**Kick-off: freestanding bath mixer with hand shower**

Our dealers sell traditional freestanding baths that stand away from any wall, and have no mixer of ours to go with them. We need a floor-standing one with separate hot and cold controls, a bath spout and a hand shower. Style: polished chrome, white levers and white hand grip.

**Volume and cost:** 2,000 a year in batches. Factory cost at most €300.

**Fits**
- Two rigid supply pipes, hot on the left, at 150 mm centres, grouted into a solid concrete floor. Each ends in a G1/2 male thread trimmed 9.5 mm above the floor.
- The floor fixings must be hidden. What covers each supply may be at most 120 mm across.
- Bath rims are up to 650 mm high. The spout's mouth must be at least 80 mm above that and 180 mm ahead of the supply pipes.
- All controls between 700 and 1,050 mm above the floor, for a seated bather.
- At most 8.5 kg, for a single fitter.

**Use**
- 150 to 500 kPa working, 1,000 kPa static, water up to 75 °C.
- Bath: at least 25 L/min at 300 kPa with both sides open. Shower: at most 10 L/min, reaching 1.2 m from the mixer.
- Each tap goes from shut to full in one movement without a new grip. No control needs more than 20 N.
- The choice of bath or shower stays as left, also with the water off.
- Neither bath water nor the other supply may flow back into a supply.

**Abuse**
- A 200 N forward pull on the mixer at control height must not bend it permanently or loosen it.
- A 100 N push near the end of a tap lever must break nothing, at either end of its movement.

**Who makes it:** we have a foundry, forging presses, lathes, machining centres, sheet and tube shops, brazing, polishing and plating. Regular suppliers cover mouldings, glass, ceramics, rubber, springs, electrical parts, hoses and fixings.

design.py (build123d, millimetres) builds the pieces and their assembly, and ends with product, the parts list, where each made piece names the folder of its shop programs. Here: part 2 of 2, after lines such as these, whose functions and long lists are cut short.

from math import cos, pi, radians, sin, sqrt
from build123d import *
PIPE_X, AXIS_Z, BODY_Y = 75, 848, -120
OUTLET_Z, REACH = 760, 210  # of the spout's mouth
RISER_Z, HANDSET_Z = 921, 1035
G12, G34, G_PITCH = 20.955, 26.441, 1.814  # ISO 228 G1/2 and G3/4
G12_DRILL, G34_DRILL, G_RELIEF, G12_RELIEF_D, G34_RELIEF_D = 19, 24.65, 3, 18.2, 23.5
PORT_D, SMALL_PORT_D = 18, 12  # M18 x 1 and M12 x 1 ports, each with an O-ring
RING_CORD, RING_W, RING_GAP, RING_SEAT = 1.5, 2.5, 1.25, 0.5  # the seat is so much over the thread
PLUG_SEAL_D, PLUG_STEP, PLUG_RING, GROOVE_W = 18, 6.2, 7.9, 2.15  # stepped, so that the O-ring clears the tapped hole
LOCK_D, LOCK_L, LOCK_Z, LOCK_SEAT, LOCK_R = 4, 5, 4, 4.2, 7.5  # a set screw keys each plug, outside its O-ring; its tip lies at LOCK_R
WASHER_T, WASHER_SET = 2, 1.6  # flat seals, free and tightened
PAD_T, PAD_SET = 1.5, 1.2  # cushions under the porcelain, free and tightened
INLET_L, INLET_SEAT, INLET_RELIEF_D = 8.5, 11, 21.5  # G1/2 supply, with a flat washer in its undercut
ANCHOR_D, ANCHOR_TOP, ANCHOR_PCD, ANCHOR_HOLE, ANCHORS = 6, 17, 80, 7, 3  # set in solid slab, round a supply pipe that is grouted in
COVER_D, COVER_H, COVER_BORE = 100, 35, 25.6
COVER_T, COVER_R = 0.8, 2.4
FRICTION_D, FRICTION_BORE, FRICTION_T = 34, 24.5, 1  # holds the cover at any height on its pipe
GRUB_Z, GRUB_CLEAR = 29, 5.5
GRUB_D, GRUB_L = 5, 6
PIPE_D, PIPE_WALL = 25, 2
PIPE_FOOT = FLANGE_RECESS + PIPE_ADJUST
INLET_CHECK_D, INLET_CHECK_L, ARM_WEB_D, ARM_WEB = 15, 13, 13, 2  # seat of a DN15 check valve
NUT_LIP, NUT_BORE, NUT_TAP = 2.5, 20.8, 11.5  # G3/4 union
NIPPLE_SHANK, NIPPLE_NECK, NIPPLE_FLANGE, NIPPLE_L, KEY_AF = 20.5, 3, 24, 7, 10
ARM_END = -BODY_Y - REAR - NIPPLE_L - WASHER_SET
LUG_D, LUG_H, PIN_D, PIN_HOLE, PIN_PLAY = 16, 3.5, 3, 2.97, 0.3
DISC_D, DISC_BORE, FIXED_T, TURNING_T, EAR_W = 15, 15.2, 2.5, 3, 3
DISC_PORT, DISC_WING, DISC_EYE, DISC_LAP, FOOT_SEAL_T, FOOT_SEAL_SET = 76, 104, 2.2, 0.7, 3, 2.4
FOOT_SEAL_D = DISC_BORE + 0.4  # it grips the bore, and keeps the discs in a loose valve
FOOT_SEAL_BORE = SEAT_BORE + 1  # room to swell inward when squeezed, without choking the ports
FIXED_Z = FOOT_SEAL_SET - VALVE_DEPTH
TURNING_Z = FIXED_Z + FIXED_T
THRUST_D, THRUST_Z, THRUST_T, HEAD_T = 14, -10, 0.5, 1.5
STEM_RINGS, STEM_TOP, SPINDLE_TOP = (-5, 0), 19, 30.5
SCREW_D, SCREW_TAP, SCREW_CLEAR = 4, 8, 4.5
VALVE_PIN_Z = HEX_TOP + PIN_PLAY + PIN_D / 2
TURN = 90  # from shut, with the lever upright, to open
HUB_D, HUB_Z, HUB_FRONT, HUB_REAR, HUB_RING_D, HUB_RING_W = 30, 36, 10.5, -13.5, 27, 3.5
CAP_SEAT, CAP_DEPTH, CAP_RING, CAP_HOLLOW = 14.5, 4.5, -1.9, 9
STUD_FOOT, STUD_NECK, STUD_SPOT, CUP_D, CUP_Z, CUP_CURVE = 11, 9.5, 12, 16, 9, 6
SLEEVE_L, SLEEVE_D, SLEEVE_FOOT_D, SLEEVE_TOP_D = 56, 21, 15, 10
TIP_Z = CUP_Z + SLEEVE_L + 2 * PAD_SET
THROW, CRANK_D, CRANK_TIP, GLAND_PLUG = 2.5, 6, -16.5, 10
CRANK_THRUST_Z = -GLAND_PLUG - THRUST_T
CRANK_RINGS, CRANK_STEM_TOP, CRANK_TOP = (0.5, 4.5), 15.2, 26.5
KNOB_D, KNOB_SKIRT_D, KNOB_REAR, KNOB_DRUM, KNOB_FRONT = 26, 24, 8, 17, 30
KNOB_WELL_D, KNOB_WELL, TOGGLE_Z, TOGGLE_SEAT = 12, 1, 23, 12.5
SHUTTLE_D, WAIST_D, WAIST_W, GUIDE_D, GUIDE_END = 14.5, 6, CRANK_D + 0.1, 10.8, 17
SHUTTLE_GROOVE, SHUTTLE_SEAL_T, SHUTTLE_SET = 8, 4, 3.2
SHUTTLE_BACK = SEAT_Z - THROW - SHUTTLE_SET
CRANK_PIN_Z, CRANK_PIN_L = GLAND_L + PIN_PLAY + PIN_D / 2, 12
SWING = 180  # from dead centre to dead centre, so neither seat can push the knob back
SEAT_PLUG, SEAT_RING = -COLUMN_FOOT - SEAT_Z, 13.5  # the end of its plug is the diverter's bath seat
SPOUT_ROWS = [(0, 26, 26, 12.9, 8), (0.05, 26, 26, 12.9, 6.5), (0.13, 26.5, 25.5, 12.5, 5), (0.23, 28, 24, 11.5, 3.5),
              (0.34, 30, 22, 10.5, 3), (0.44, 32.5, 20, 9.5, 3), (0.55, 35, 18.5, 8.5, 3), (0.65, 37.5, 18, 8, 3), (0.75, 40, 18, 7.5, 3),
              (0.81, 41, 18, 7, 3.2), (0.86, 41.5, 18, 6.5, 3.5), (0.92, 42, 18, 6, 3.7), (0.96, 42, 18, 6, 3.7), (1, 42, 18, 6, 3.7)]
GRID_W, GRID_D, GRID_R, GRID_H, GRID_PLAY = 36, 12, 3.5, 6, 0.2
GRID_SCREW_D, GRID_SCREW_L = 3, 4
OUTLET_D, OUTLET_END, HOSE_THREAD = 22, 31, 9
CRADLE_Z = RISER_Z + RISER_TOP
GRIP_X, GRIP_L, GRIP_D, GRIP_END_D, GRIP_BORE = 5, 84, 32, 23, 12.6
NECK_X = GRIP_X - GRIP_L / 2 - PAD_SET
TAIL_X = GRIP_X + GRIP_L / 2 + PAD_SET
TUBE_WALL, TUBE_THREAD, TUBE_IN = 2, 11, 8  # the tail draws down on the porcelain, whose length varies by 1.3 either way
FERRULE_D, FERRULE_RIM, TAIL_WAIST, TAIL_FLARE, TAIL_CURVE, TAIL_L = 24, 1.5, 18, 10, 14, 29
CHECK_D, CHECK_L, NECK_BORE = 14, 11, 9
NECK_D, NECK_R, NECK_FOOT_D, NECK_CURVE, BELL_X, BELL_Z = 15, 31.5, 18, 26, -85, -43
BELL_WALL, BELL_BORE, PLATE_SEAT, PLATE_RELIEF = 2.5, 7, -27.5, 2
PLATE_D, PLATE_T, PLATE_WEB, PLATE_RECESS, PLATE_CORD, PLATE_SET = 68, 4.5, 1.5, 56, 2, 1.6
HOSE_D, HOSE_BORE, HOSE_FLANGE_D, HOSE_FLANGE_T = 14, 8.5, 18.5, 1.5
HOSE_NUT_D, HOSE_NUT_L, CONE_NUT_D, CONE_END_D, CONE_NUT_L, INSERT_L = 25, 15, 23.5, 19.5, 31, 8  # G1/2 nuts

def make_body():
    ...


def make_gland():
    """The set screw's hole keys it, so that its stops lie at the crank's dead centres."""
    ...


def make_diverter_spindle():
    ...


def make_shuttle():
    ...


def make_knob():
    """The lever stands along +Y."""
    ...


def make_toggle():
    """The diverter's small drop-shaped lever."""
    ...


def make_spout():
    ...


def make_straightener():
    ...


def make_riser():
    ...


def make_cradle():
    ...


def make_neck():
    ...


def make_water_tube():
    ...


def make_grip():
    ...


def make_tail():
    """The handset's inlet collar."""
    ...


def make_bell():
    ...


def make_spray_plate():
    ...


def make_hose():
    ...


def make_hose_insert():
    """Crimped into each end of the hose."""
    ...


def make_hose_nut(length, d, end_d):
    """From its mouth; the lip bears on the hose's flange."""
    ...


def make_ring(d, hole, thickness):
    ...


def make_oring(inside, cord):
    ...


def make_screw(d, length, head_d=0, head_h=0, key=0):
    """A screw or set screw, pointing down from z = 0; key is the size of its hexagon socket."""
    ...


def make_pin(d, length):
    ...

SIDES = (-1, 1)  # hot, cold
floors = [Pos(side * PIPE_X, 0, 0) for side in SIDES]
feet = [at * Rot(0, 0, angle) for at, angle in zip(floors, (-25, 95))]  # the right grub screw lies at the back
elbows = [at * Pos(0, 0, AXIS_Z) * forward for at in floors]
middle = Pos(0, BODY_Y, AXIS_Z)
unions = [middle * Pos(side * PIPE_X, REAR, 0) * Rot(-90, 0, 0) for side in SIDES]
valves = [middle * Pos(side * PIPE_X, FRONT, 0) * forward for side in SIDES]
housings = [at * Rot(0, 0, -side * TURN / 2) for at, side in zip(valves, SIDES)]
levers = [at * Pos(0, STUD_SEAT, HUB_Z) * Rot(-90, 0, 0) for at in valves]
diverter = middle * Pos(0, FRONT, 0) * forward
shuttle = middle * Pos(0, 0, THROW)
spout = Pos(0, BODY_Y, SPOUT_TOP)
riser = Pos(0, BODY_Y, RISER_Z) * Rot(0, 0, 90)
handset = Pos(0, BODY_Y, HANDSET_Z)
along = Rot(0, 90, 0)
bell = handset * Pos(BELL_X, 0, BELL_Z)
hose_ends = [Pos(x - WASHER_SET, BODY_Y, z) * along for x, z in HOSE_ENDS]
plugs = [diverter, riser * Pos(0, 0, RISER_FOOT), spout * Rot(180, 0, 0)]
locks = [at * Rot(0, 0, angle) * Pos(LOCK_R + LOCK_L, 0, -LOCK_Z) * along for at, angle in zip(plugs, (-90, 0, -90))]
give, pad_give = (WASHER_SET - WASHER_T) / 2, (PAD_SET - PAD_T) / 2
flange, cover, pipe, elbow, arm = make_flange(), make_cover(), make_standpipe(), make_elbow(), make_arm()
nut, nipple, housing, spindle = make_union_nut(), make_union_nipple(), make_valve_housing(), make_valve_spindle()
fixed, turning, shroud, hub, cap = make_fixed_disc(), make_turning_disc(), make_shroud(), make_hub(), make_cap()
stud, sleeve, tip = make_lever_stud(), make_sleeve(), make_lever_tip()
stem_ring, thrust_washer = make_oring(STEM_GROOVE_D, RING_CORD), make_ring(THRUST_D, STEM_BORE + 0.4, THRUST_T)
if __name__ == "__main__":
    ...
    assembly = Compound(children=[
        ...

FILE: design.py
        *[at * Pos(0, 0, COVER_H - COVER_T - FRICTION_T) * make_ring(FRICTION_D, FRICTION_BORE, FRICTION_T) for at in floors],  # Cover ring
        *[at * Pos(PIPE_D / 2 + GRUB_L, 0, GRUB_Z) * along * make_screw(GRUB_D, GRUB_L, key=2.5) for at in feet],  # Grub screw
        *[at * Pos(0, 0, PIPE_FOOT) * pipe for at in floors],  # Standpipe
        *[at * elbow for at in elbows],  # Elbow
        *[at * arm for at in elbows],  # Arm
        *[at * Pos(0, 0, ARM_END - INLET_CHECK_L) * make_ring(INLET_CHECK_D + 0.06, NECK_BORE, INLET_CHECK_L) for at in elbows],  # Inlet check valve
        *[at * Pos(0, 0, NIPPLE_L + give) * make_ring(NIPPLE_FLANGE, ARM_WEB_D, WASHER_T) for at in unions],  # Union washer
        *[at * Pos(0, 0, NIPPLE_NECK - NUT_LIP) * nut for at in unions],  # Union nut
        *[at * nipple for at in unions],  # Union nipple
        middle * make_body(),  # Body-1
        *[at * Pos(0, 0, -RING_W / 2) * make_oring(PORT_D - 2, RING_CORD) for at in unions],  # Port ring
        *[at * Pos(0, 0, -z) * make_oring(PLUG_SEAL_D - 2 * RING_GAP, RING_CORD) for at, z in zip(plugs, (PLUG_RING, PLUG_RING, SEAT_RING))],  # Plug ring
        *[at * make_screw(LOCK_D, LOCK_L, key=2) for at in locks],  # Lock screw
        *[at * housing for at in housings],  # Valve housing
        *[at * Pos(0, 0, -G_RELIEF / 2) * make_oring(18, 2) for at in valves],  # Housing ring
        *[at * spindle for at in valves],  # Valve spindle
        *[at * Pos(0, 0, z) * stem_ring for at in valves for z in STEM_RINGS],  # Stem ring
        *[at * Pos(0, 0, THRUST_Z) * thrust_washer for at in valves],  # Thrust washer
        *[at * Pos(-LUG_D / 2, 0, VALVE_PIN_Z) * along * make_pin(PIN_D, LUG_D) for at in valves],  # Valve pin
        *[at * Pos(0, 0, TURNING_Z) * turning for at in valves],  # Turning disc

        *[at * Pos(0, 0, FIXED_Z + FIXED_T / 2) * Rot(over, 0, 0) * fixed for at, over in zip(housings, (0, 180))],  # Fixed disc
        *[at * Pos(0, 0, FIXED_Z - (FOOT_SEAL_SET + FOOT_SEAL_T) / 2) * make_ring(FOOT_SEAL_D, FOOT_SEAL_BORE, FOOT_SEAL_T) for at in valves],  # Foot seal
        *[at * shroud for at in valves],  # Shroud
        *[at * Pos(0, 0, HUB_Z) * hub for at in valves],  # Hub
        *[at * Pos(0, 0, HUB_Z + HUB_FRONT - CAP_DEPTH) * make_screw(SCREW_D, 16, 8, 3.1) for at in valves],  # Hub screw
        *[at * Pos(0, 0, HUB_Z + HUB_FRONT) * cap for at in valves],  # Cap
        *[at * Pos(0, 0, HUB_Z + HUB_FRONT + CAP_RING) * make_oring(CAP_SEAT - 2 * RING_GAP, RING_CORD) for at in valves],  # Cap ring
        *[at * stud for at in levers],  # Lever stud
        *[at * Pos(0, 0, CUP_Z + pad_give) * make_ring(SLEEVE_FOOT_D, 8, PAD_T) for at in levers],  # Sleeve pad
        *[at * Pos(0, 0, CUP_Z + PAD_SET) * sleeve for at in levers],  # Sleeve
        *[at * Pos(0, 0, TIP_Z - PAD_SET + pad_give) * make_ring(SLEEVE_TOP_D, SCREW_D, PAD_T) for at in levers],  # Tip pad
        *[at * Pos(0, 0, TIP_Z) * tip for at in levers],  # Lever tip
        diverter * make_gland(),  # Gland-1
        diverter * make_diverter_spindle(),  # Diverter spindle-1
        *[diverter * Pos(0, 0, z) * stem_ring for z in CRANK_RINGS],  # Stem ring
        diverter * Pos(0, 0, CRANK_THRUST_Z) * thrust_washer,  # Thrust washer-3
        diverter * Pos(LUG_D / 2 - CRANK_PIN_L, 0, CRANK_PIN_Z) * along * make_pin(PIN_D, CRANK_PIN_L),  # Diverter pin-1
        diverter * make_knob(),  # Knob-1
        diverter * Pos(0, 0, KNOB_FRONT - KNOB_WELL) * make_screw(SCREW_D, 8, 7.6, 2.2, key=2.5),  # Knob screw-1
        diverter * Pos(0, TOGGLE_SEAT, TOGGLE_Z) * Rot(-90, 0, 0) * make_toggle(),  # Toggle-1
        shuttle * make_shuttle(),  # Shuttle-1
        *[shuttle * Rot(over, 0, 0) * Pos(0, 0, SHUTTLE_BACK) * make_ring(SHUTTLE_D, SHUTTLE_GROOVE, SHUTTLE_SEAL_T) for over in (0, 180)],  # Seat washer
        spout * make_spout(),  # Spout-1
        Pos(0, -REACH, OUTLET_Z) * make_straightener(),  # Straightener-1
        Pos(-SPOUT_ROWS[-1][1] / 2, -REACH, OUTLET_Z + GRID_H / 2) * Rot(0, -90, 0) * make_screw(GRID_SCREW_D, GRID_SCREW_L, key=1.5),  # Straightener screw-1
        riser * make_riser(),  # Riser-1
        Pos(0, BODY_Y, CRADLE_Z) * make_cradle(),  # Cradle-1
        handset * make_neck(),  # Neck-1
        handset * Pos(NECK_X - TUBE_IN, 0, 0) * along * make_water_tube(),  # Water tube-1
        *[handset * Pos(x + pad_give, 0, 0) * along * make_ring(GRIP_END_D, SMALL_PORT_D, PAD_T) for x in (NECK_X, TAIL_X - PAD_SET)],  # Grip pad
        handset * Pos(GRIP_X, 0, 0) * along * make_grip(),  # Grip-1
        handset * Pos(TAIL_X, 0, 0) * along * make_tail(),  # Tail-1
        handset * Pos(TAIL_X + TAIL_L - CHECK_L, 0, 0) * along * make_ring(CHECK_D + 0.06, BELL_BORE, CHECK_L),  # Check valve-1
        bell * make_bell(),  # Bell-1
        bell * Pos(0, 0, RING_W / 2) * make_oring(SMALL_PORT_D - 2, RING_CORD),  # Bell ring-1
        bell * Pos(0, 0, PLATE_SEAT - PLATE_SET / 2) * make_oring(63, PLATE_CORD),  # Plate ring-1
        bell * Pos(0, 0, PLATE_SEAT - PLATE_SET) * make_spray_plate(),  # Spray plate-1
        *[at * Pos(0, 0, give) * make_ring(HOSE_FLANGE_D, 10, WASHER_T) for at in hose_ends],  # Hose washer
        *[at * Pos(0, 0, WASHER_SET) * make_hose_insert() for at in hose_ends],  # Hose insert
        Pos(0, BODY_Y, 0) * make_hose(),  # Hose-1
        hose_ends[0] * Pos(0, 0, -HOSE_THREAD) * make_hose_nut(HOSE_NUT_L, HOSE_NUT_D, HOSE_NUT_D),  # Hose nut-1
        hose_ends[1] * Pos(0, 0, -HOSE_THREAD) * make_hose_nut(CONE_NUT_L, CONE_NUT_D, CONE_END_D),  # Cone nut-1
    ])

    def both(*names):
        return [f"{name}-{k}" for name in names for k in (1, 2)]

    def put(names, way, travel):
        return {"put": names if isinstance(names, list) else [names], "from": way, "travel": travel}

    def group(name, first, *steps):
        return {"group": name, "steps": [{"put": [first]}, *steps]}

    def floor_steps(k):
        """Supply joint and anchors come first, while nothing stands over them."""
        return [
            group(f"adapter {k}", f"Adapter-{k}", put(f"Adapter washer-{k}", DOWN, 20), put(f"Adapter ring-{2 * k - 1}", UP, 15),
                  put(f"Adapter ring-{2 * k}", UP, 15)),
            put(f"@adapter {k}", UP, 20), put(f"Flange-{k}", UP, 50),
            *[put([f"{part}-{ANCHORS * k - i}" for i in range(ANCHORS)], UP, 30) for part in ("Anchor", "Anchor washer", "Anchor nut")]]

    def leg_steps(k):
        return [
            group(f"cover {k}", f"Cover-{k}", put(f"Cover ring-{k}", DOWN, 40)),
            group(f"leg {k}", f"Elbow-{k}", put(f"Standpipe-{k}", DOWN, 20), put(f"Arm-{k}", FORE, 20), put(f"Inlet check valve-{k}", FORE, 20),
                  put(f"@cover {k}", DOWN, 40)),
            put(f"@leg {k}", UP, 40)]

    def grub_step(k):
        """Locks a leg, once the mixer has lined its arm up."""
        outward = (feet[k - 1] * Pos(RIGHT)).position - feet[k - 1].position
        return put(f"Grub screw-{k}", tuple(outward), 45)

    def valve_steps(k):
        return [
            group(f"union {k}", f"Union nipple-{k}", put(f"Union nut-{k}", FORE, 30), put(f"Port ring-{k}", FORE, 15)),
            put(f"@union {k}", AFT, 20),
            group(f"spindle {k}", f"Valve spindle-{k}", put(f"Thrust washer-{k}", FORE, 50),
                  put(f"Stem ring-{2 * k - 1}", FORE, 45), put(f"Stem ring-{2 * k}", FORE, 45)),
            group(f"valve {k}", f"Valve housing-{k}", put(f"@spindle {k}", AFT, 65), put(f"Valve pin-{k}", RIGHT, 25),
                  *[put(f"{part}-{k}", AFT, 30) for part in ("Turning disc", "Fixed disc", "Foot seal", "Housing ring")]),
            put(f"@valve {k}", FORE, 35), put(f"Shroud-{k}", FORE, 40),
            group(f"handle {k}", f"Hub-{k}", *[put(f"{part}-{k}", UP, 65) for part in lever_parts]),
            group(f"cap {k}", f"Cap-{k}", put(f"Cap ring-{k}", AFT, 10)),
            *[put(name, FORE, 25) for name in (f"@handle {k}", f"Hub screw-{k}", f"@cap {k}")]]

    UP, DOWN, FORE, AFT, LEFT, RIGHT = (0, 0, 1), (0, 0, -1), (0, -1, 0), (0, 1, 0), (-1, 0, 0), (1, 0, 0)
    LIFT = (-sin(pi / 6), 0, cos(pi / 6))  # the bell passes outside the cradle's bow
    chromed = ["Cover", "Standpipe", "Elbow", "Arm", "Union nut", "Body", "Shroud", "Hub", "Cap", "Lever stud", "Lever tip", "Gland", "Knob",
               "Toggle", "Spout", "Riser", "Cradle", "Neck", "Tail", "Bell", "Spray plate"]
    bare = ["Adapter", "Flange", "Union nipple", "Valve housing", "Valve spindle", "Diverter spindle", "Shuttle", "Water tube"]
    BRASS = "brass CW617N"  # bar and forgings
    # the covers are soft 70/30 sheet; the tubes are hard-drawn 70/30 with arsenic against dezincification
    alloys = dict.fromkeys(("Body", "Spout", "Cradle", "Neck"), "brass CC754S") | dict.fromkeys(("Cover", "Standpipe", "Water tube"), "brass C260")
    seals = {"Port ring": "ORING 16x1.5", "Housing ring": "ORING 18x2", "Stem ring": "ORING 7.5x1.5", "Seat washer": "EPDM tap washer 14.5 x 8 x 4",
             "Plug ring": "ORING 15.5x1.5", "Cap ring": "ORING 12x1.5", "Adapter ring": "ORING 18x2",
             "Bell ring": "ORING 10x1.5", "Plate ring": "ORING 63x2", "Adapter washer": "EPDM flat seal 21.5 x 12 x 2",
             "Union washer": "EPDM flat seal G3/4, 24 x 13 x 2", "Hose washer": "EPDM flat seal G1/2, 18.5 x 10 x 2",
             "Foot seal": "EPDM foot seal for 1/2 inch ceramic discs, 15.6 x 12 x 3, red for hot and blue for cold",
             "Cover ring": "self-adhesive EPDM washer 34 x 24.5 x 1"}
    pads = {"Sleeve pad": "silicone washer 15 x 8 x 1.5", "Tip pad": "silicone washer 10 x 4 x 1.5", "Grip pad": "silicone washer 23 x 12 x 1.5"}
    # the M3 and M4 screws have a locking patch
    stainless = {"Grub screw": "ISO4026 M5x6", "Lock screw": "ISO4026 M4x5", "Straightener screw": "ISO4026 M3x4",
                 "Hub screw": "ISO7045 M4x16", "Knob screw": "ISO7380 M4x8", "Valve pin": "ISO2338 3x16", "Diverter pin": "ISO2338 3x12",
                 "Anchor washer": "ISO7089 M6", "Anchor nut": "ISO4032 M6"}
    HOSE = "smooth PVC shower hose 1.5 m with G1/2 nuts"
    nut_thread = [{"male": False, "d": G12, "pitch": G_PITCH, "from": [0, 0, 0], "to": [0, 0, HOSE_THREAD + 1]}]
    lever_parts = ["Lever stud", "Sleeve pad", "Sleeve", "Tip pad", "Lever tip"]
    turning_parts = ["Valve spindle", "Valve pin", "Turning disc", "Hub", "Hub screw", "Cap", "Cap ring", *lever_parts]
    middle_steps = [
        group("shuttle", "Shuttle-1", put("Seat washer-1", UP, 15), put("Seat washer-2", DOWN, 15)), put("@shuttle", DOWN, 50),
        group("crank", "Diverter spindle-1", put("Thrust washer-3", FORE, 45), put("Stem ring-5", FORE, 35), put("Stem ring-6", FORE, 35)),
        group("diverter", "Gland-1", put("@crank", AFT, 45), put("Diverter pin-1", RIGHT, 20), put("Plug ring-1", AFT, 25)),
        put("@diverter", FORE, 25), put("Lock screw-1", DOWN, 15),
        group("knob", "Knob-1", put("Toggle-1", UP, 10)), put("@knob", FORE, 25), put("Knob screw-1", FORE, 15),
        group("spout", "Spout-1", put("Plug ring-3", UP, 15), put("Straightener-1", DOWN, 10), put("Straightener screw-1", LEFT, 10)),
        put("@spout", DOWN, 25), put("Lock screw-3", AFT, 10),
        group("riser", "Riser-1", put("Cradle-1", UP, 15), put("Plug ring-2", DOWN, 15)), put("@riser", UP, 20), put("Lock screw-2", AFT, 10)]
    valve_names = {1: "hot", 2: "cold"}
    inlets = {name: [side * PIPE_X, 0, INLET_L / 2] for name, side in zip(valve_names.values(), SIDES)}
    spout_mouth = [0, -REACH, OUTLET_Z + GRID_H + 2]
    rose = [BELL_X, BODY_Y, HANDSET_Z + BELL_Z + PLATE_SEAT]

    product = {
        "name": "Freestanding bath mixer with hand shower",
        "yearly": 2000,
        "pieces": {
            **{name: {"folder": name.lower().replace(" ", "_"), "material": alloys.get(name, BRASS),
                      "finish": "chrome" if name in chromed else "brass"} for name in chromed + bare},
            **{name: {"bought": size, "material": "rubber EPDM", "finish": "black rubber"} for name, size in seals.items()},
            **{name: {"bought": size, "material": "silicone", "finish": "white plastic"} for name, size in pads.items()},
            **{name: {"bought": size, "material": "stainless steel 304", "finish": "stainless steel"} for name, size in stainless.items()},
            "Anchor": {"bought": "expansion stud anchor M6 x 65", "material": "stainless steel 304", "finish": "stainless steel",
                       "threads": [{"male": True, "d": ANCHOR_D, "pitch": 1, "from": [0, 0, ANCHOR_TOP], "to": [0, 0, 0]}]},
            "Thrust washer": {"bought": "PTFE washer 14 x 10.4 x 0.5", "material": "PTFE", "finish": "white plastic"},
            "Fixed disc": {"bought": "lapped alumina valve disc, 1/2 inch, ported", "material": "ceramic", "finish": "white ceramic", "grams": 1.3},
            "Turning disc": {"bought": "lapped alumina valve disc, 1/2 inch, butterfly", "material": "ceramic", "finish": "white ceramic", "grams": 1.2},
            "Sleeve": {"bought": "glazed porcelain lever sleeve 21 x 56", "material": "ceramic", "finish": "white ceramic", "grams": 29},
            "Grip": {"bought": "glazed porcelain handset grip 32 x 84", "material": "ceramic", "finish": "white ceramic", "grams": 109},
            "Straightener": {"bought": "rectangular flow straightener 36 x 12", "material": "acetal (POM)", "finish": "grey plastic"},
            "Check valve": {"bought": "check valve cartridge 14 mm with 9 L/min flow regulator", "material": "acetal (POM)", "finish": "white plastic"},
            "Inlet check valve": {"bought": "check valve cartridge DN15, EN 13959", "material": "acetal (POM)", "finish": "white plastic"},
            "Hose": {"bought": HOSE, "material": "TPE", "finish": "chrome", "tube": HOSE_D},
            "Hose insert": {"bought": HOSE, "material": BRASS, "finish": "brass"},
            "Hose nut": {"bought": HOSE, "material": BRASS, "finish": "chrome", "threads": nut_thread},
            "Cone nut": {"bought": HOSE, "material": BRASS, "finish": "chrome", "threads": nut_thread},
        },
        "bodies": {
            "frame": ["Body-1"],
            **{f"{name} lever": [f"{part}-{k}" for part in turning_parts] + [f"Stem ring-{2 * k - 1}", f"Stem ring-{2 * k}"]
               for k, name in valve_names.items()},
            "knob": ["Diverter spindle-1", "Diverter pin-1", "Stem ring-5", "Stem ring-6", "Knob-1", "Knob screw-1", "Toggle-1"],
            "shuttle": ["Shuttle-1", *both("Seat washer")],
            "handset": ["Neck-1", "Water tube-1", *both("Grip pad"), "Grip-1", "Tail-1", "Check valve-1", "Bell-1",
                        "Bell ring-1", "Plate ring-1", "Spray plate-1", "Hose washer-2", "Hose insert-2", "Cone nut-1"],
        },
        "joins": [
            *[[f"{part}-{k}", f"Elbow-{k}", "solder"] for part in ("Standpipe", "Arm") for k in (1, 2)],  # silver brazed by torch
            ["Toggle-1", "Knob-1", "solder"], ["Cradle-1", "Riser-1", "solder"],  # soft soldered in deep sockets, before plating
            *[[f"{a}-{k}", f"{b}-{k}", "press"] for a, b in (("Valve pin", "Valve spindle"), ("Cap ring", "Hub"), ("Foot seal", "Valve housing"),
                                                             ("Cover ring", "Standpipe")) for k in (1, 2)],
            *[[f"Cover ring-{k}", f"Cover-{k}", "glue"] for k in (1, 2)],
            ["Diverter pin-1", "Diverter spindle-1", "press"],
            # anaerobic compound locks and seals these threads, and fills the flange's socket
            *[[f"{a}-{k}", f"{b}-{k}", "glue"] for a, b in (("Standpipe", "Flange"), ("Lever stud", "Hub"), ("Lever tip", "Lever stud")) for k in (1, 2)],
            *[[nipple, "Body-1", "glue"] for nipple in both("Union nipple")],
            ["Water tube-1", "Neck-1", "glue"], ["Water tube-1", "Tail-1", "glue"],
            # a check valve's own O-ring grips, and the union's or the hose's washer shuts it in
            ["Check valve-1", "Tail-1", "press"], *[[f"Inlet check valve-{k}", f"Arm-{k}", "press"] for k in (1, 2)],
            *[["Hose-1", insert, "crimp"] for insert in both("Hose insert")],
        ],
        "joints": [
            *[{"name": name, "type": "hinge", "on": "frame", "moves": f"{name} lever", "at": [side * PIPE_X, BODY_Y, AXIS_Z], "axis": [0, side, 0],
               "range": [0, TURN], "holds_by": [f"Stem ring-{2 * k}", f"Valve housing-{k}"]} for (k, name), side in zip(valve_names.items(), SIDES)],
            {"name": "diverter", "type": "hinge", "on": "frame", "moves": "knob", "at": [0, BODY_Y, AXIS_Z], "axis": AFT, "range": [0, SWING],
             "holds_by": ["Stem ring-5", "Gland-1"]},
            {"name": "shuttle", "type": "slide", "on": "frame", "moves": "shuttle", "at": [0, BODY_Y, AXIS_Z], "axis": DOWN, "range": [0, 2 * THROW]},
            # once out of its forks, the handset goes any way that the hose allows
            {"name": "handset", "type": "slide", "on": "frame", "moves": "handset", "at": [0, BODY_Y, HANDSET_Z], "axis": LIFT, "range": [0, 1200],
             "loose": True},
        ],
        "slings": [["Hose-1", "frame", "handset"]],  # a limp hose that follows the handset and tethers it
        "loops": [{"between": ["shuttle", "knob"], "type": "slot", "at": [0, BODY_Y - SHUTTLE_D / 3, AXIS_Z + THROW], "axis": AFT, "along": RIGHT}],
        "stops": [
            *[{"joint": name, "at": at, "between": [f"Valve pin-{k}", f"Valve housing-{k}"]} for k, name in valve_names.items() for at in (0, TURN)],
            *[{"joint": "diverter", "at": at, "between": ["Diverter pin-1", "Gland-1"]} for at in (0, SWING)],
        ],
        "order": [
            *floor_steps(1), *floor_steps(2), *leg_steps(1), *leg_steps(2), put(both("Union washer"), FORE, 10),
            group("mixer", "Body-1", *valve_steps(1), *valve_steps(2), *middle_steps), put("@mixer", FORE, 20), grub_step(1), grub_step(2),
            group("bell", "Bell-1", put("Bell ring-1", UP, 15), put("Plate ring-1", DOWN, 15), put("Spray plate-1", DOWN, 15)),
            group("handset", "Neck-1", put("Water tube-1", RIGHT, 15), put("Grip pad-1", RIGHT, 110),
                  put("Grip-1", RIGHT, 110), put("Grip pad-2", RIGHT, 15), put("Tail-1", RIGHT, 15),
                  put("Check valve-1", RIGHT, 15), put("@bell", DOWN, 15)),
            put("@handset", LIFT, 120), put(both("Hose washer"), RIGHT, 10),
            put(["Hose-1", *both("Hose insert"), "Hose nut-1", "Cone nut-1"], RIGHT, 20),
        ],
        "show": [
            {"move": {"hot": TURN}, "seconds": 1}, {"move": {"cold": TURN}, "seconds": 1}, {"move": {"diverter": SWING}, "seconds": 1},
            {"move": {"handset": 100}, "seconds": 1}, {"move": {"handset": 0}, "seconds": 1}, {"move": {"hot": 0, "cold": 0, "diverter": 0}, "seconds": 1.5},
        ],
        "spec": {
            "size": [None, None, HANDSET_Z + GRIP_D / 2],
            "grams": 7000,
            "mates": [[copy, "G1/2"] for copy in (*both("Adapter"), "Riser-1", "Tail-1")],
            "work": [{"drive": "diverter", "by": "finger", "out": "shuttle", "travel": 2 * THROW, "newtons": 120}],
            "loads": [{"in": "Body-1", "bar": 10}, {"on": "Body-1", "newtons": 200, "way": FORE, "at": [0, BODY_Y, AXIS_Z]},
                      {"joint": "hot", "newtons": 100}, {"joint": "diverter", "newtons": 100}],
            "flows": [
                *[{"of": "water", "bar": 5, "in": inlet, "out": spout_mouth, "open": {name: TURN}, "shut": {name: 0}, "bore": 5.6}
                  for name, inlet in inlets.items()],
                {"of": "water", "bar": 5, "in": inlets["hot"], "out": spout_mouth, "open": {"hot": TURN}, "shut": {"hot": TURN, "diverter": SWING}},
                {"of": "water", "bar": 5, "in": inlets["cold"], "out": rose, "open": {"cold": TURN, "diverter": SWING}, "shut": {"cold": TURN, "diverter": 0}},
            ],
        },
        "stands": False,
        "mounted": [*both("Adapter", "Flange"), *[f"Anchor-{k + 1}" for k in range(2 * ANCHORS)]],
    }
